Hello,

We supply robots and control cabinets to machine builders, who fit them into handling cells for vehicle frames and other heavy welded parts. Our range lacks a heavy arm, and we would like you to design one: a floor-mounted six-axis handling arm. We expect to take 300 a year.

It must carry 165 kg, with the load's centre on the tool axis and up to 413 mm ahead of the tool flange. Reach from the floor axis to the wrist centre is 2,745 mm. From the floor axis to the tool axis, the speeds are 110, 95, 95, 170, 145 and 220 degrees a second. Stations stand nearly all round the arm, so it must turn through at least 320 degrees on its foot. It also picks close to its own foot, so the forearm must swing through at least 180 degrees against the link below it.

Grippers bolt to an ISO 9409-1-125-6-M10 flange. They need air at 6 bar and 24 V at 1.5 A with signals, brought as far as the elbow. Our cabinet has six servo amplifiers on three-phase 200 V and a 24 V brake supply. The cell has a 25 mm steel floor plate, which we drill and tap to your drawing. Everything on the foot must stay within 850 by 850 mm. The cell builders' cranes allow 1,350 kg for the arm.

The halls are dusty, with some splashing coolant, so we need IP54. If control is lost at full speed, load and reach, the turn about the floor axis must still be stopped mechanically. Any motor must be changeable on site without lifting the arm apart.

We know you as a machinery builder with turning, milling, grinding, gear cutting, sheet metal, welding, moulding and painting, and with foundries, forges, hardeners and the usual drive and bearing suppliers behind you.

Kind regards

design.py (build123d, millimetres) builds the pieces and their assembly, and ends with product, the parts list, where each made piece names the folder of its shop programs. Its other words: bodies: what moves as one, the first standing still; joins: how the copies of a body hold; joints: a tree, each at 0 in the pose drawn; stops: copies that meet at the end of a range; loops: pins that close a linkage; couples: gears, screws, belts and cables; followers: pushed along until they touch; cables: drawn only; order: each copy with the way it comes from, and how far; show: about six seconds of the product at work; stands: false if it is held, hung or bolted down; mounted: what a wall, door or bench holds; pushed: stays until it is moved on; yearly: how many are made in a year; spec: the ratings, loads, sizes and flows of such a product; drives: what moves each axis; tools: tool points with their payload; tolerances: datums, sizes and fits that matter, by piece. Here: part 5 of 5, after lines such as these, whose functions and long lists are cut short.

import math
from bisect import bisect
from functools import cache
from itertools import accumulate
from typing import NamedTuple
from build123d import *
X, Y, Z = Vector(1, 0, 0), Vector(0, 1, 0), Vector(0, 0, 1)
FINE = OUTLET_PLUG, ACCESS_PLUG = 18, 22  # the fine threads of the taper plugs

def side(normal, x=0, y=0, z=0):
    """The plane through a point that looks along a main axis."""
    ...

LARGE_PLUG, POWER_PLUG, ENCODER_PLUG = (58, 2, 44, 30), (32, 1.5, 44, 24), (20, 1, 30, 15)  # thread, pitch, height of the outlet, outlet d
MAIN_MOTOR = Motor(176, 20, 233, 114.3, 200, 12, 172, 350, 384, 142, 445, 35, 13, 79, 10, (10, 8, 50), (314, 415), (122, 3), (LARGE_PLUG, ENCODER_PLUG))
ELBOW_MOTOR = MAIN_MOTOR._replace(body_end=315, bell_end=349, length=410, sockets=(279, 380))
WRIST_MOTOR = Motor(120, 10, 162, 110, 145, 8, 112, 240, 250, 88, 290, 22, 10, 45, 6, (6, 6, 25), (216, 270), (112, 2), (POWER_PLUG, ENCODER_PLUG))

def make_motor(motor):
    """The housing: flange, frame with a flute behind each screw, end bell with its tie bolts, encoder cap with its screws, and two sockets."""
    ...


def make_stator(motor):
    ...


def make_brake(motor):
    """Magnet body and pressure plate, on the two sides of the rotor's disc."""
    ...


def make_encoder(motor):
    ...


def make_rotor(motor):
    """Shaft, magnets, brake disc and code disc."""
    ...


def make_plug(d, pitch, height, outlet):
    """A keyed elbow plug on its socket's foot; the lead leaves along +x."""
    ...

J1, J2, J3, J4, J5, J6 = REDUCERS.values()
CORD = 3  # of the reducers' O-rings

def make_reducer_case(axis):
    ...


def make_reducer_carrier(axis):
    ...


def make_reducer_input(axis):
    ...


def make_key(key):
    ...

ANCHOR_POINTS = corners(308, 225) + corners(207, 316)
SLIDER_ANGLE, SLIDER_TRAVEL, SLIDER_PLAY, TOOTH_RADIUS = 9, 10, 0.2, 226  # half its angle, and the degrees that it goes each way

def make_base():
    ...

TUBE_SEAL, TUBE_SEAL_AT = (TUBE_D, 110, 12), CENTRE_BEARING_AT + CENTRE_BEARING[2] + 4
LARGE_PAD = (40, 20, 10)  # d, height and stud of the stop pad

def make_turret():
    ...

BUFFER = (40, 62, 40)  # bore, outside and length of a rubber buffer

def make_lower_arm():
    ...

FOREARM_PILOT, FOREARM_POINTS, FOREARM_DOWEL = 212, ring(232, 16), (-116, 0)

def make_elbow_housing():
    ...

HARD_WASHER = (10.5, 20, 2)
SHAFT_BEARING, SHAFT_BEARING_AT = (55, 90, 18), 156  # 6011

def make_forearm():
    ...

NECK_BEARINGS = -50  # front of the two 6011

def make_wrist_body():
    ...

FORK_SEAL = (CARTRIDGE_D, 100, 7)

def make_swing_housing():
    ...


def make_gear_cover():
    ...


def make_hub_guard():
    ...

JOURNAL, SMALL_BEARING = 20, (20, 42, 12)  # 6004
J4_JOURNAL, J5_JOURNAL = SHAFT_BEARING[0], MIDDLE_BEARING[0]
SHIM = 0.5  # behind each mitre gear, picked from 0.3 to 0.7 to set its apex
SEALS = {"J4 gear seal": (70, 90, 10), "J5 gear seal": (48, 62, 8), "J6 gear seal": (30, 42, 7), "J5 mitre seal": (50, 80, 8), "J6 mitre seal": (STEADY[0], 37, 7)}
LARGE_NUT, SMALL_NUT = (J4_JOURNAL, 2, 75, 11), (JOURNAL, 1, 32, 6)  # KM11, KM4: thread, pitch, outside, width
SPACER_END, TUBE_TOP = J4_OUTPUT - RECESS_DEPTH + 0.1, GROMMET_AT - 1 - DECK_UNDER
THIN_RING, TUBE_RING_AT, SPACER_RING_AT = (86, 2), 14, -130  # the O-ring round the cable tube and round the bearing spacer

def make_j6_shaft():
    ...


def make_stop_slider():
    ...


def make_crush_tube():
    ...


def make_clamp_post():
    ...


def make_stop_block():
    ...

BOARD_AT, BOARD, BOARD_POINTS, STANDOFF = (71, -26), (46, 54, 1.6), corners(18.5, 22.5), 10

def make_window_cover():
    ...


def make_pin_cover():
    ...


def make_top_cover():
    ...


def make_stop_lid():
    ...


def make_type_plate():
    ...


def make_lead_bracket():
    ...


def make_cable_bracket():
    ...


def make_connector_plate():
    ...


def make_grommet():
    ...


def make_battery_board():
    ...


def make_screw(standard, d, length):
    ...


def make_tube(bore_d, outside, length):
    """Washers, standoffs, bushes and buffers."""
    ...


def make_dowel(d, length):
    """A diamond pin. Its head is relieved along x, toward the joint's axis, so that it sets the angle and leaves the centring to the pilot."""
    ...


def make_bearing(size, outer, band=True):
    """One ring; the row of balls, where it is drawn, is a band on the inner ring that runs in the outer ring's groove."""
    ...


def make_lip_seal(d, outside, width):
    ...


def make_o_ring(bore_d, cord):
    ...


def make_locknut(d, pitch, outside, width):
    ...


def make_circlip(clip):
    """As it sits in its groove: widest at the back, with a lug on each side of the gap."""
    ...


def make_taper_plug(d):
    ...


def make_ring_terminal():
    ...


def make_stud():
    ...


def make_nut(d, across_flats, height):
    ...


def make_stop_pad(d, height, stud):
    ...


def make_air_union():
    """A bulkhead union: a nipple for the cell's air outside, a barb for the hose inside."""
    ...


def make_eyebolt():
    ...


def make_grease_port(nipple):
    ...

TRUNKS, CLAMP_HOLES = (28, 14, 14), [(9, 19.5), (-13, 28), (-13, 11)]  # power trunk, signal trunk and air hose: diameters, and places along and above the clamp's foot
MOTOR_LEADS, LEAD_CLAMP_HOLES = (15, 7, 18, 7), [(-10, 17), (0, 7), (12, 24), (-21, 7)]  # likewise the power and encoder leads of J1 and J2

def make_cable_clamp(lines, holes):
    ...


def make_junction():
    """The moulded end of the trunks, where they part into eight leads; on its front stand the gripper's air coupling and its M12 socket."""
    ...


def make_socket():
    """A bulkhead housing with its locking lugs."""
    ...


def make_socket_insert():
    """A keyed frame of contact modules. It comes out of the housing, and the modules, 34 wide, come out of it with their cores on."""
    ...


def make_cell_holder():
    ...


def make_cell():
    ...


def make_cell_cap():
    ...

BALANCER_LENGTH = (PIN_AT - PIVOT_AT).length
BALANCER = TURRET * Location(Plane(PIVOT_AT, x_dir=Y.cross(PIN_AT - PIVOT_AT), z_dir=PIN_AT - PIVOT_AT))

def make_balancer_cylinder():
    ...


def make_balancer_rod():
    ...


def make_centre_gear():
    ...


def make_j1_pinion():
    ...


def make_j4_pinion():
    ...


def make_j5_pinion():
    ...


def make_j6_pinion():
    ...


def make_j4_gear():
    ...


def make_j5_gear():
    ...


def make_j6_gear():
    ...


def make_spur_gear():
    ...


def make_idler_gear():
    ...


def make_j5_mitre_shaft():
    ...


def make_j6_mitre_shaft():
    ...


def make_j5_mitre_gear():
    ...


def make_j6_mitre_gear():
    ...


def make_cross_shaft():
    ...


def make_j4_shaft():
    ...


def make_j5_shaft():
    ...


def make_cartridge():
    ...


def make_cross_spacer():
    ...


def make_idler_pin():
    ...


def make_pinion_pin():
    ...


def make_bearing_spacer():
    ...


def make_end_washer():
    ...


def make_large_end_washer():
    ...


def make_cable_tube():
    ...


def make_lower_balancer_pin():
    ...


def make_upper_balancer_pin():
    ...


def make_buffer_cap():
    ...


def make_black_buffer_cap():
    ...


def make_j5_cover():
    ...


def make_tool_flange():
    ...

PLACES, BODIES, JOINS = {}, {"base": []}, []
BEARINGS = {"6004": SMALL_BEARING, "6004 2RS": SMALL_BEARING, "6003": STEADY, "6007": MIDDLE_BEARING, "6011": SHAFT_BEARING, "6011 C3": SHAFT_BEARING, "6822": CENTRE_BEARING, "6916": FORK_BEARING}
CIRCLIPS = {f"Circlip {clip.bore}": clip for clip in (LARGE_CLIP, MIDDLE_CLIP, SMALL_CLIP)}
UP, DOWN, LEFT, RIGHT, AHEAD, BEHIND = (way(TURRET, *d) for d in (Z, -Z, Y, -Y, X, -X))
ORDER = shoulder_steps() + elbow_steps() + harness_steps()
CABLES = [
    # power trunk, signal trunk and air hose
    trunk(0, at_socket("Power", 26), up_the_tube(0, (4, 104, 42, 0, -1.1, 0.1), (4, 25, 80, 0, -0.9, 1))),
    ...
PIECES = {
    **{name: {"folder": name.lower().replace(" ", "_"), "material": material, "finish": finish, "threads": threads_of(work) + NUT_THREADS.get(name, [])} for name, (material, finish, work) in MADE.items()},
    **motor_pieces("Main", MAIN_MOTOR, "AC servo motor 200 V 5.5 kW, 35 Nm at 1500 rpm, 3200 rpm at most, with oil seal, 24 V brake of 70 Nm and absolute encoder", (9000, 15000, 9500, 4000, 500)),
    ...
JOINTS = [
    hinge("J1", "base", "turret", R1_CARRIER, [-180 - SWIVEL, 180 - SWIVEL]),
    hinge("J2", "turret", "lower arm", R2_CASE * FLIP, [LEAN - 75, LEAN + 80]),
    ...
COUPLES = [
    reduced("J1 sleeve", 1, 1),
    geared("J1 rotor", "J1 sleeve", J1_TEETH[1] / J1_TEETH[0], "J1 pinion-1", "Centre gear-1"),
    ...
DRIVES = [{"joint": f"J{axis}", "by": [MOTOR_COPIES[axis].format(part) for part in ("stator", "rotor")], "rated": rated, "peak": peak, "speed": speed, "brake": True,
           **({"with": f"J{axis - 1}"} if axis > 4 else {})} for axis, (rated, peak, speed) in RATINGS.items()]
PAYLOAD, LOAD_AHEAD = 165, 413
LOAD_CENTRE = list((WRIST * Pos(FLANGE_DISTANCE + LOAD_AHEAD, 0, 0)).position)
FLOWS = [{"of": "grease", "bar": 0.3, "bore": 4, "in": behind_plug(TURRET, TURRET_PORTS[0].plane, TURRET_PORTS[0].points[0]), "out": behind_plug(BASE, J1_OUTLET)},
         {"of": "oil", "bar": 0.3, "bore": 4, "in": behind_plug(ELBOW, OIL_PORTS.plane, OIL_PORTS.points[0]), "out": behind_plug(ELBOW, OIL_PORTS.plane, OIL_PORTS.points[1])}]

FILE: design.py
# The floor of the neck's bore and the spacer's length set the end play of the J5 mitre shaft, so both are held closely
NECK_BAND, NECK_LAND = 0.03, (SHAFT_BEARING[1] / 2 - 2, 0)
TOLERANCES = {name: {"features": [{"at": list(face.from_local_coords(NECK_LAND)), "place": NECK_BAND}]}
              for name, face in (("Wrist body", side(-X, NECK_BEARINGS)), ("Bearing spacer", side(Z, z=SPACER_END)))}

if __name__ == "__main__":
    assembly = Compound(children=[
        PLACES["Base"][0] * make_base(),  # Base-1
        PLACES["Turret"][0] * make_turret(),  # Turret-1
        PLACES["Lower arm"][0] * make_lower_arm(),  # Lower arm-1
        PLACES["Elbow housing"][0] * make_elbow_housing(),  # Elbow housing-1
        PLACES["Forearm"][0] * make_forearm(),  # Forearm-1
        PLACES["Wrist body"][0] * make_wrist_body(),  # Wrist body-1
        PLACES["Swing housing"][0] * make_swing_housing(),  # Swing housing-1
        PLACES["Gear cover"][0] * make_gear_cover(),  # Gear cover-1
        PLACES["Hub guard"][0] * make_hub_guard(),  # Hub guard-1
        PLACES["Centre gear"][0] * make_centre_gear(),  # Centre gear-1
        PLACES["J1 pinion"][0] * make_j1_pinion(),  # J1 pinion-1
        PLACES["J4 pinion"][0] * make_j4_pinion(),  # J4 pinion-1
        PLACES["J5 pinion"][0] * make_j5_pinion(),  # J5 pinion-1
        PLACES["J6 pinion"][0] * make_j6_pinion(),  # J6 pinion-1
        PLACES["J4 gear"][0] * make_j4_gear(),  # J4 gear-1
        PLACES["J5 gear"][0] * make_j5_gear(),  # J5 gear-1
        PLACES["J6 gear"][0] * make_j6_gear(),  # J6 gear-1
        *[place * make_spur_gear() for place in PLACES["Spur gear"]],  # Spur gear
        PLACES["Idler gear"][0] * make_idler_gear(),  # Idler gear-1
        PLACES["J5 mitre shaft"][0] * make_j5_mitre_shaft(),  # J5 mitre shaft-1
        PLACES["J6 mitre shaft"][0] * make_j6_mitre_shaft(),  # J6 mitre shaft-1
        PLACES["J5 mitre gear"][0] * make_j5_mitre_gear(),  # J5 mitre gear-1
        PLACES["J6 mitre gear"][0] * make_j6_mitre_gear(),  # J6 mitre gear-1
        *[place * make_cross_shaft() for place in PLACES["Cross shaft"]],  # Cross shaft
        PLACES["J4 shaft"][0] * make_j4_shaft(),  # J4 shaft-1
        PLACES["J5 shaft"][0] * make_j5_shaft(),  # J5 shaft-1
        PLACES["J6 shaft"][0] * make_j6_shaft(),  # J6 shaft-1
        PLACES["Lower balancer pin"][0] * make_lower_balancer_pin(),  # Lower balancer pin-1
        PLACES["Upper balancer pin"][0] * make_upper_balancer_pin(),  # Upper balancer pin-1
        PLACES["Tool flange"][0] * make_tool_flange(),  # Tool flange-1
        *[place * make_cartridge() for place in PLACES["Cartridge"]],  # Cartridge
        PLACES["Idler pin"][0] * make_idler_pin(),  # Idler pin-1
        *[place * make_pinion_pin() for place in PLACES["Pinion pin"]],  # Pinion pin
        *[place * make_end_washer() for place in PLACES["End washer"]],  # End washer
        *[place * make_large_end_washer() for place in PLACES["Large end washer"]],  # Large end washer
        PLACES["Buffer cap"][0] * make_buffer_cap(),  # Buffer cap-1
        PLACES["Bearing spacer"][0] * make_bearing_spacer(),  # Bearing spacer-1
        *[place * make_cross_spacer() for place in PLACES["Cross spacer"]],  # Cross spacer
        PLACES["Cable tube"][0] * make_cable_tube(),  # Cable tube-1
        PLACES["J5 cover"][0] * make_j5_cover(),  # J5 cover-1
        PLACES["Stop block"][0] * make_stop_block(),  # Stop block-1
        PLACES["Window cover"][0] * make_window_cover(),  # Window cover-1
        PLACES["Pin cover"][0] * make_pin_cover(),  # Pin cover-1
        PLACES["Top cover"][0] * make_top_cover(),  # Top cover-1
        PLACES["Cable bracket"][0] * make_cable_bracket(),  # Cable bracket-1
        PLACES["Connector plate"][0] * make_connector_plate(),  # Connector plate-1
        PLACES["Grommet"][0] * make_grommet(),  # Grommet-1
        PLACES["Battery board"][0] * make_battery_board(),  # Battery board-1
        PLACES["Black buffer cap"][0] * make_black_buffer_cap(),  # Black buffer cap-1
        PLACES["Stop slider"][0] * make_stop_slider(),  # Stop slider-1
        *[place * make_crush_tube() for place in PLACES["Crush tube"]],  # Crush tube
        PLACES["Stop lid"][0] * make_stop_lid(),  # Stop lid-1
        PLACES["Lead bracket"][0] * make_lead_bracket(),  # Lead bracket-1
        PLACES["Type plate"][0] * make_type_plate(),  # Type plate-1
        PLACES["Clamp post"][0] * make_clamp_post(),  # Clamp post-1
        *[place * make_motor(MAIN_MOTOR) for place in PLACES["Main motor housing"]],  # Main motor housing
        *[place * make_stator(MAIN_MOTOR) for place in PLACES["Main motor stator"]],  # Main motor stator
        *[place * make_rotor(MAIN_MOTOR) for place in PLACES["Main motor rotor"]],  # Main motor rotor
        *[place * make_brake(MAIN_MOTOR) for place in PLACES["Main motor brake"]],  # Main motor brake
        *[place * make_encoder(MAIN_MOTOR) for place in PLACES["Main motor encoder"]],  # Main motor encoder
        *[place * make_o_ring(*MAIN_MOTOR.o_ring) for place in PLACES["Main motor O-ring"]],  # Main motor O-ring
        PLACES["Elbow motor housing"][0] * make_motor(ELBOW_MOTOR),  # Elbow motor housing-1
        PLACES["Elbow motor stator"][0] * make_stator(ELBOW_MOTOR),  # Elbow motor stator-1
        PLACES["Elbow motor rotor"][0] * make_rotor(ELBOW_MOTOR),  # Elbow motor rotor-1
        PLACES["Elbow motor brake"][0] * make_brake(ELBOW_MOTOR),  # Elbow motor brake-1
        PLACES["Elbow motor encoder"][0] * make_encoder(ELBOW_MOTOR),  # Elbow motor encoder-1
        PLACES["Elbow motor O-ring"][0] * make_o_ring(*ELBOW_MOTOR.o_ring),  # Elbow motor O-ring-1
        *[place * make_motor(WRIST_MOTOR) for place in PLACES["Wrist motor housing"]],  # Wrist motor housing
        *[place * make_stator(WRIST_MOTOR) for place in PLACES["Wrist motor stator"]],  # Wrist motor stator
        *[place * make_rotor(WRIST_MOTOR) for place in PLACES["Wrist motor rotor"]],  # Wrist motor rotor
        *[place * make_brake(WRIST_MOTOR) for place in PLACES["Wrist motor brake"]],  # Wrist motor brake
        *[place * make_encoder(WRIST_MOTOR) for place in PLACES["Wrist motor encoder"]],  # Wrist motor encoder
        *[place * make_o_ring(*WRIST_MOTOR.o_ring) for place in PLACES["Wrist motor O-ring"]],  # Wrist motor O-ring
        PLACES["J1 reducer case"][0] * make_reducer_case(1),  # J1 reducer case-1
        PLACES["J1 reducer carrier"][0] * make_reducer_carrier(1),  # J1 reducer carrier-1
        PLACES["J1 reducer input"][0] * make_reducer_input(1),  # J1 reducer input-1
        PLACES["J1 reducer O-ring"][0] * make_o_ring(J1.pilot - 5, CORD),  # J1 reducer O-ring-1
        PLACES["J1 face O-ring"][0] * make_o_ring(J1.face_ring, CORD),  # J1 face O-ring-1
        PLACES["J2 reducer case"][0] * make_reducer_case(2),  # J2 reducer case-1
        PLACES["J2 reducer carrier"][0] * make_reducer_carrier(2),  # J2 reducer carrier-1
        PLACES["J2 reducer input"][0] * make_reducer_input(2),  # J2 reducer input-1
        PLACES["J2 reducer O-ring"][0] * make_o_ring(J2.pilot - 5, CORD),  # J2 reducer O-ring-1
        PLACES["J2 face O-ring"][0] * make_o_ring(J2.face_ring, CORD),  # J2 face O-ring-1
        PLACES["J3 reducer case"][0] * make_reducer_case(3),  # J3 reducer case-1
        PLACES["J3 reducer carrier"][0] * make_reducer_carrier(3),  # J3 reducer carrier-1
        PLACES["J3 reducer input"][0] * make_reducer_input(3),  # J3 reducer input-1
        PLACES["J3 reducer O-ring"][0] * make_o_ring(J3.pilot - 5, CORD),  # J3 reducer O-ring-1
        PLACES["J3 face O-ring"][0] * make_o_ring(J3.face_ring, CORD),  # J3 face O-ring-1
        PLACES["J4 reducer case"][0] * make_reducer_case(4),  # J4 reducer case-1
        PLACES["J4 reducer carrier"][0] * make_reducer_carrier(4),  # J4 reducer carrier-1
        PLACES["J4 reducer input"][0] * make_reducer_input(4),  # J4 reducer input-1
        PLACES["J4 reducer O-ring"][0] * make_o_ring(J4.pilot - 5, CORD),  # J4 reducer O-ring-1
        PLACES["J4 face O-ring"][0] * make_o_ring(J4.face_ring, CORD),  # J4 face O-ring-1
        PLACES["J5 reducer case"][0] * make_reducer_case(5),  # J5 reducer case-1
        PLACES["J5 reducer carrier"][0] * make_reducer_carrier(5),  # J5 reducer carrier-1
        PLACES["J5 reducer input"][0] * make_reducer_input(5),  # J5 reducer input-1
        PLACES["J5 reducer O-ring"][0] * make_o_ring(J5.pilot - 5, CORD),  # J5 reducer O-ring-1
        PLACES["J5 face O-ring"][0] * make_o_ring(J5.face_ring, CORD),  # J5 face O-ring-1
        PLACES["J6 reducer case"][0] * make_reducer_case(6),  # J6 reducer case-1
        PLACES["J6 reducer carrier"][0] * make_reducer_carrier(6),  # J6 reducer carrier-1
        PLACES["J6 reducer input"][0] * make_reducer_input(6),  # J6 reducer input-1
        PLACES["J6 reducer O-ring"][0] * make_o_ring(J6.pilot - 5, CORD),  # J6 reducer O-ring-1
        PLACES["J6 face O-ring"][0] * make_o_ring(J6.face_ring, CORD),  # J6 face O-ring-1
        *[place * make_bearing(BEARINGS["6004"], outer=False, band=False) for place in PLACES["Bearing 6004 inner ring"]],  # Bearing 6004 inner ring
        *[place * make_bearing(BEARINGS["6004"], outer=True, band=False) for place in PLACES["Bearing 6004 outer ring"]],  # Bearing 6004 outer ring
        *[place * make_bearing(BEARINGS["6004 2RS"], outer=False) for place in PLACES["Bearing 6004 2RS inner ring"]],  # Bearing 6004 2RS inner ring
        *[place * make_bearing(BEARINGS["6004 2RS"], outer=True) for place in PLACES["Bearing 6004 2RS outer ring"]],  # Bearing 6004 2RS outer ring
        PLACES["Bearing 6003 inner ring"][0] * make_bearing(BEARINGS["6003"], outer=False),  # Bearing 6003 inner ring-1
        PLACES["Bearing 6003 outer ring"][0] * make_bearing(BEARINGS["6003"], outer=True),  # Bearing 6003 outer ring-1
        PLACES["Bearing 6007 inner ring"][0] * make_bearing(BEARINGS["6007"], outer=False),  # Bearing 6007 inner ring-1
        PLACES["Bearing 6007 outer ring"][0] * make_bearing(BEARINGS["6007"], outer=True),  # Bearing 6007 outer ring-1
        *[place * make_bearing(BEARINGS["6011"], outer=False) for place in PLACES["Bearing 6011 inner ring"]],  # Bearing 6011 inner ring
        *[place * make_bearing(BEARINGS["6011"], outer=True) for place in PLACES["Bearing 6011 outer ring"]],  # Bearing 6011 outer ring
        *[place * make_bearing(BEARINGS["6011 C3"], outer=False) for place in PLACES["Bearing 6011 C3 inner ring"]],  # Bearing 6011 C3 inner ring
        *[place * make_bearing(BEARINGS["6011 C3"], outer=True) for place in PLACES["Bearing 6011 C3 outer ring"]],  # Bearing 6011 C3 outer ring
        PLACES["Bearing 6822 inner ring"][0] * make_bearing(BEARINGS["6822"], outer=False),  # Bearing 6822 inner ring-1
        PLACES["Bearing 6822 outer ring"][0] * make_bearing(BEARINGS["6822"], outer=True),  # Bearing 6822 outer ring-1
        PLACES["Bearing 6916 inner ring"][0] * make_bearing(BEARINGS["6916"], outer=False),  # Bearing 6916 inner ring-1
        PLACES["Bearing 6916 outer ring"][0] * make_bearing(BEARINGS["6916"], outer=True),  # Bearing 6916 outer ring-1
        *[place * make_screw("ISO7380", 6, 16) for place in PLACES["Button screw M6x16"]],  # Button screw M6x16
        *[place * make_screw("ISO7380", 8, 10) for place in PLACES["Button screw M8x10"]],  # Button screw M8x10
        *[place * make_screw("ISO4762", 8, 40) for place in PLACES["Cap screw M8x40"]],  # Cap screw M8x40
        *[place * make_screw("ISO4762", 12, 70) for place in PLACES["Cap screw M12x70"]],  # Cap screw M12x70
        *[place * make_screw("ISO4762", 16, 55) for place in PLACES["Cap screw M16x55"]],  # Cap screw M16x55
        *[place * make_screw("ISO4762", 6, 16) for place in PLACES["Cap screw M6x16"]],  # Cap screw M6x16
        *[place * make_screw("ISO4762", 10, 30) for place in PLACES["Cap screw M10x30"]],  # Cap screw M10x30
        *[place * make_screw("ISO4762", 12, 35) for place in PLACES["Cap screw M12x35"]],  # Cap screw M12x35
        *[place * make_screw("ISO4762", 12, 60) for place in PLACES["Cap screw M12x60"]],  # Cap screw M12x60
        *[place * make_screw("ISO4762", 6, 45) for place in PLACES["Cap screw M6x45"]],  # Cap screw M6x45
        *[place * make_screw("ISO4762", 6, 12) for place in PLACES["Cap screw M6x12"]],  # Cap screw M6x12
        *[place * make_screw("ISO4762", 12, 65) for place in PLACES["Cap screw M12x65"]],  # Cap screw M12x65
        PLACES["Cap screw M12x140"][0] * make_screw("ISO4762", 12, 140),  # Cap screw M12x140-1
        PLACES["Cap screw M12x100"][0] * make_screw("ISO4762", 12, 100),  # Cap screw M12x100-1
        *[place * make_screw("ISO7380", 5, 8) for place in PLACES["Button screw M5x8"]],  # Button screw M5x8
        *[place * make_screw("ISO4762", 16, 60) for place in PLACES["Cap screw M16x60"]],  # Cap screw M16x60
        *[place * make_screw("ISO4762", 6, 20) for place in PLACES["Cap screw M6x20"]],  # Cap screw M6x20
        PLACES["Cap screw M10x25"][0] * make_screw("ISO4762", 10, 25),  # Cap screw M10x25-1
        *[place * make_screw("ISO4762", 10, 55) for place in PLACES["Cap screw M10x55"]],  # Cap screw M10x55
        *[place * make_screw("ISO10642", 6, 20) for place in PLACES["Countersunk screw M6x20"]],  # Countersunk screw M6x20
        *[place * make_screw("ISO4762", 10, 35) for place in PLACES["Cap screw M10x35"]],  # Cap screw M10x35
        *[place * make_screw("ISO4762", 10, 100) for place in PLACES["Cap screw M10x100"]],  # Cap screw M10x100
        *[place * make_screw("ISO4762", 10, 85) for place in PLACES["Cap screw M10x85"]],  # Cap screw M10x85
        *[place * make_screw("ISO4762", 8, 50) for place in PLACES["Cap screw M8x50"]],  # Cap screw M8x50
        *[place * make_screw("ISO4762", 5, 20) for place in PLACES["Cap screw M5x20"]],  # Cap screw M5x20
        *[place * make_screw("ISO4762", 6, 40) for place in PLACES["Cap screw M6x40"]],  # Cap screw M6x40
        PLACES["Countersunk screw M6x40"][0] * make_screw("ISO10642", 6, 40),  # Countersunk screw M6x40-1
        *[place * make_screw("ISO4762", 5, 16) for place in PLACES["Cap screw M5x16"]],  # Cap screw M5x16
        *[place * make_screw("ISO4762", 8, 25) for place in PLACES["Cap screw M8x25"]],  # Cap screw M8x25
        *[place * make_screw("ISO4762", 10, 50) for place in PLACES["Cap screw M10x50"]],  # Cap screw M10x50
        *[place * make_screw("ISO4762", 8, 20) for place in PLACES["Cap screw M8x20"]],  # Cap screw M8x20
        *[place * make_screw("ISO4762", 5, 12) for place in PLACES["Cap screw M5x12"]],  # Cap screw M5x12
        *[place * make_screw("ISO7045", 3, 6) for place in PLACES["Pan screw M3x6"]],  # Pan screw M3x6
        *[place * make_screw("ISO4762", 4, 8) for place in PLACES["Cap screw M4x8"]],  # Cap screw M4x8
        *[place * make_screw("ISO4017", 20, 60) for place in PLACES["Anchor bolt M20x60"]],  # Anchor bolt M20x60
        *[place * make_key((10, 8, 50)) for place in PLACES["Key 10x8x50"]],  # Key 10x8x50
        *[place * make_key((6, 6, 25)) for place in PLACES["Key 6x6x25"]],  # Key 6x6x25
        *[place * make_key((6, 6, 16)) for place in PLACES["Key 6x6x16"]],  # Key 6x6x16
        *[place * make_key((8, 5, 18)) for place in PLACES["Key 8x5x18"]],  # Key 8x5x18
        PLACES["Key 6x4x18"][0] * make_key((6, 4, 18)),  # Key 6x4x18-1
        *[place * make_dowel(10, 24) for place in PLACES["Dowel 10x24"]],  # Dowel 10x24
        *[place * make_dowel(6, 16) for place in PLACES["Dowel 6x16"]],  # Dowel 6x16
        *[place * make_tube(21, 37, 3) for place in PLACES["Anchor washer"]],  # Anchor washer
        PLACES["Earth stud"][0] * make_stud(),  # Earth stud-1
        PLACES["Earth nut"][0] * make_nut(6, 10, 5.2),  # Earth nut-1
        *[place * make_tube(3, 4.2, STANDOFF) for place in PLACES["Standoff"]],  # Standoff
        PLACES["Locknut KM11"][0] * make_locknut(*LARGE_NUT),  # Locknut KM11-1
        PLACES["Locknut KM4"][0] * make_locknut(*SMALL_NUT),  # Locknut KM4-1
        PLACES["Circlip 90"][0] * make_circlip(CIRCLIPS["Circlip 90"]),  # Circlip 90-1
        PLACES["Circlip 62"][0] * make_circlip(CIRCLIPS["Circlip 62"]),  # Circlip 62-1
        PLACES["Circlip 42"][0] * make_circlip(CIRCLIPS["Circlip 42"]),  # Circlip 42-1
        PLACES["J4 gear seal"][0] * make_lip_seal(*SEALS["J4 gear seal"]),  # J4 gear seal-1
        PLACES["J5 gear seal"][0] * make_lip_seal(*SEALS["J5 gear seal"]),  # J5 gear seal-1
        PLACES["J6 gear seal"][0] * make_lip_seal(*SEALS["J6 gear seal"]),  # J6 gear seal-1
        PLACES["J5 mitre seal"][0] * make_lip_seal(*SEALS["J5 mitre seal"]),  # J5 mitre seal-1
        PLACES["J6 mitre seal"][0] * make_lip_seal(*SEALS["J6 mitre seal"]),  # J6 mitre seal-1
        *[place * make_o_ring(*THIN_RING) for place in PLACES["Thin O-ring"]],  # Thin O-ring
        PLACES["Forearm O-ring"][0] * make_o_ring(FOREARM_PILOT - 5, CORD),  # Forearm O-ring-1
        *[place * make_tube(JOURNAL + 0.1, 28, SHIM) for place in PLACES["Small shim"]],  # Small shim
        PLACES["Large shim"][0] * make_tube(J4_JOURNAL + 0.1, 68, SHIM),  # Large shim-1
        *[place * make_tube(*HARD_WASHER) for place in PLACES["Hard washer"]],  # Hard washer
        PLACES["Large stop pad"][0] * make_stop_pad(*LARGE_PAD),  # Large stop pad-1
        PLACES["Air union"][0] * make_air_union(),  # Air union-1
        PLACES["Union nut"][0] * make_nut(16, 24, 8),  # Union nut-1
        PLACES["Outlet plug"][0] * make_taper_plug(OUTLET_PLUG),  # Outlet plug-1
        *[place * make_taper_plug(ACCESS_PLUG) for place in PLACES["Access plug"]],  # Access plug
        *[place * make_ring_terminal() for place in PLACES["Ring terminal"]],  # Ring terminal
        PLACES["Tube seal"][0] * make_lip_seal(*TUBE_SEAL),  # Tube seal-1
        PLACES["Fork seal"][0] * make_lip_seal(*FORK_SEAL),  # Fork seal-1
        *[place * make_tube(*BUFFER) for place in PLACES["Buffer"]],  # Buffer
        *[place * make_eyebolt() for place in PLACES["Eyebolt"]],  # Eyebolt
        *[place * make_grease_port(nipple=True) for place in PLACES["Grease nipple"]],  # Grease nipple
        *[place * make_grease_port(nipple=False) for place in PLACES["Drain plug"]],  # Drain plug
        PLACES["Balancer cylinder"][0] * make_balancer_cylinder(),  # Balancer cylinder-1
        PLACES["Balancer rod"][0] * make_balancer_rod(),  # Balancer rod-1
        *[place * make_cable_clamp(TRUNKS, CLAMP_HOLES) for place in PLACES["Cable clamp"]],  # Cable clamp

        PLACES["Lead clamp"][0] * make_cable_clamp(MOTOR_LEADS, LEAD_CLAMP_HOLES),  # Lead clamp-1
        PLACES["Harness junction"][0] * make_junction(),  # Harness junction-1
        *[place * make_plug(*LARGE_PLUG) for place in PLACES["Large power plug"]],  # Large power plug
        *[place * make_plug(*POWER_PLUG) for place in PLACES["Power plug"]],  # Power plug
        *[place * make_plug(*ENCODER_PLUG) for place in PLACES["Encoder plug"]],  # Encoder plug
        PLACES["Power socket"][0] * make_socket(),  # Power socket-1
        PLACES["Main power socket"][0] * make_socket(),  # Main power socket-1
        PLACES["Signal socket"][0] * make_socket(),  # Signal socket-1
        PLACES["Power insert"][0] * make_socket_insert(),  # Power insert-1
        PLACES["Main power insert"][0] * make_socket_insert(),  # Main power insert-1
        PLACES["Signal insert"][0] * make_socket_insert(),  # Signal insert-1
        PLACES["Cell holder"][0] * make_cell_holder(),  # Cell holder-1
        PLACES["Cell cap"][0] * make_cell_cap(),  # Cell cap-1
        PLACES["Cell"][0] * make_cell(),  # Cell-1
    ])

product = {
    "name": "Six-axis handling arm, 165 kg",
    "yearly": 300,
    "pieces": PIECES,
    "bodies": BODIES,
    "joins": JOINS,
    "joints": JOINTS,
    "loops": [{"between": ["balancer rod", "lower arm"], "at": list((BALANCER * Pos(0, 0, BALANCER_LENGTH)).position), "axis": LEFT}],
    "couples": COUPLES,
    "drives": DRIVES,
    "stops": [{"joint": "J1 stop", "at": sense * SLIDER_TRAVEL, "between": ["Stop slider-1", f"Crush tube-{k}"]} for k, sense in ((1, 1), (2, -1))],
    "followers": [{"joint": "J1 stop", "between": ["Stop slider-1", "Turret-1"], "pushed": True}],
    "tools": [{"on": "Tool flange-1", "at": LOAD_CENTRE, "payload_kg": PAYLOAD}],
    "cables": CABLES,
    "order": ORDER,
    "tolerances": TOLERANCES,
    "show": [{"move": {"J1": 40, "J2": 70, "J3": 20, "J5": 40}, "seconds": 1.4}, {"move": {"J2": 40, "J3": 30, "J5": 80}, "seconds": 0.8},
             {"move": {"J1": -80, "J4": 90, "J6": 180}, "seconds": 1.7}, {"move": {"J2": 80, "J3": 25, "J5": -50}, "seconds": 1.4},
             {"move": {"J1": 0, "J2": 0, "J3": 0, "J4": 0, "J5": 0, "J6": 0}, "seconds": 1.5}],
    "stands": False,
    "mounted": ["Base-1", *[f"Anchor bolt M20x60-{k + 1}" for k in range(len(ANCHOR_POINTS))]],
    "spec": {"grams": 1200000, "volts": 200, "ip": 54, "mates": [["Tool flange-1", "PCD 125"]], "flows": FLOWS,
             "loads": [{"on": "Tool flange-1", "newtons": round(9.81 * PAYLOAD), "way": DOWN, "at": LOAD_CENTRE}]},
}
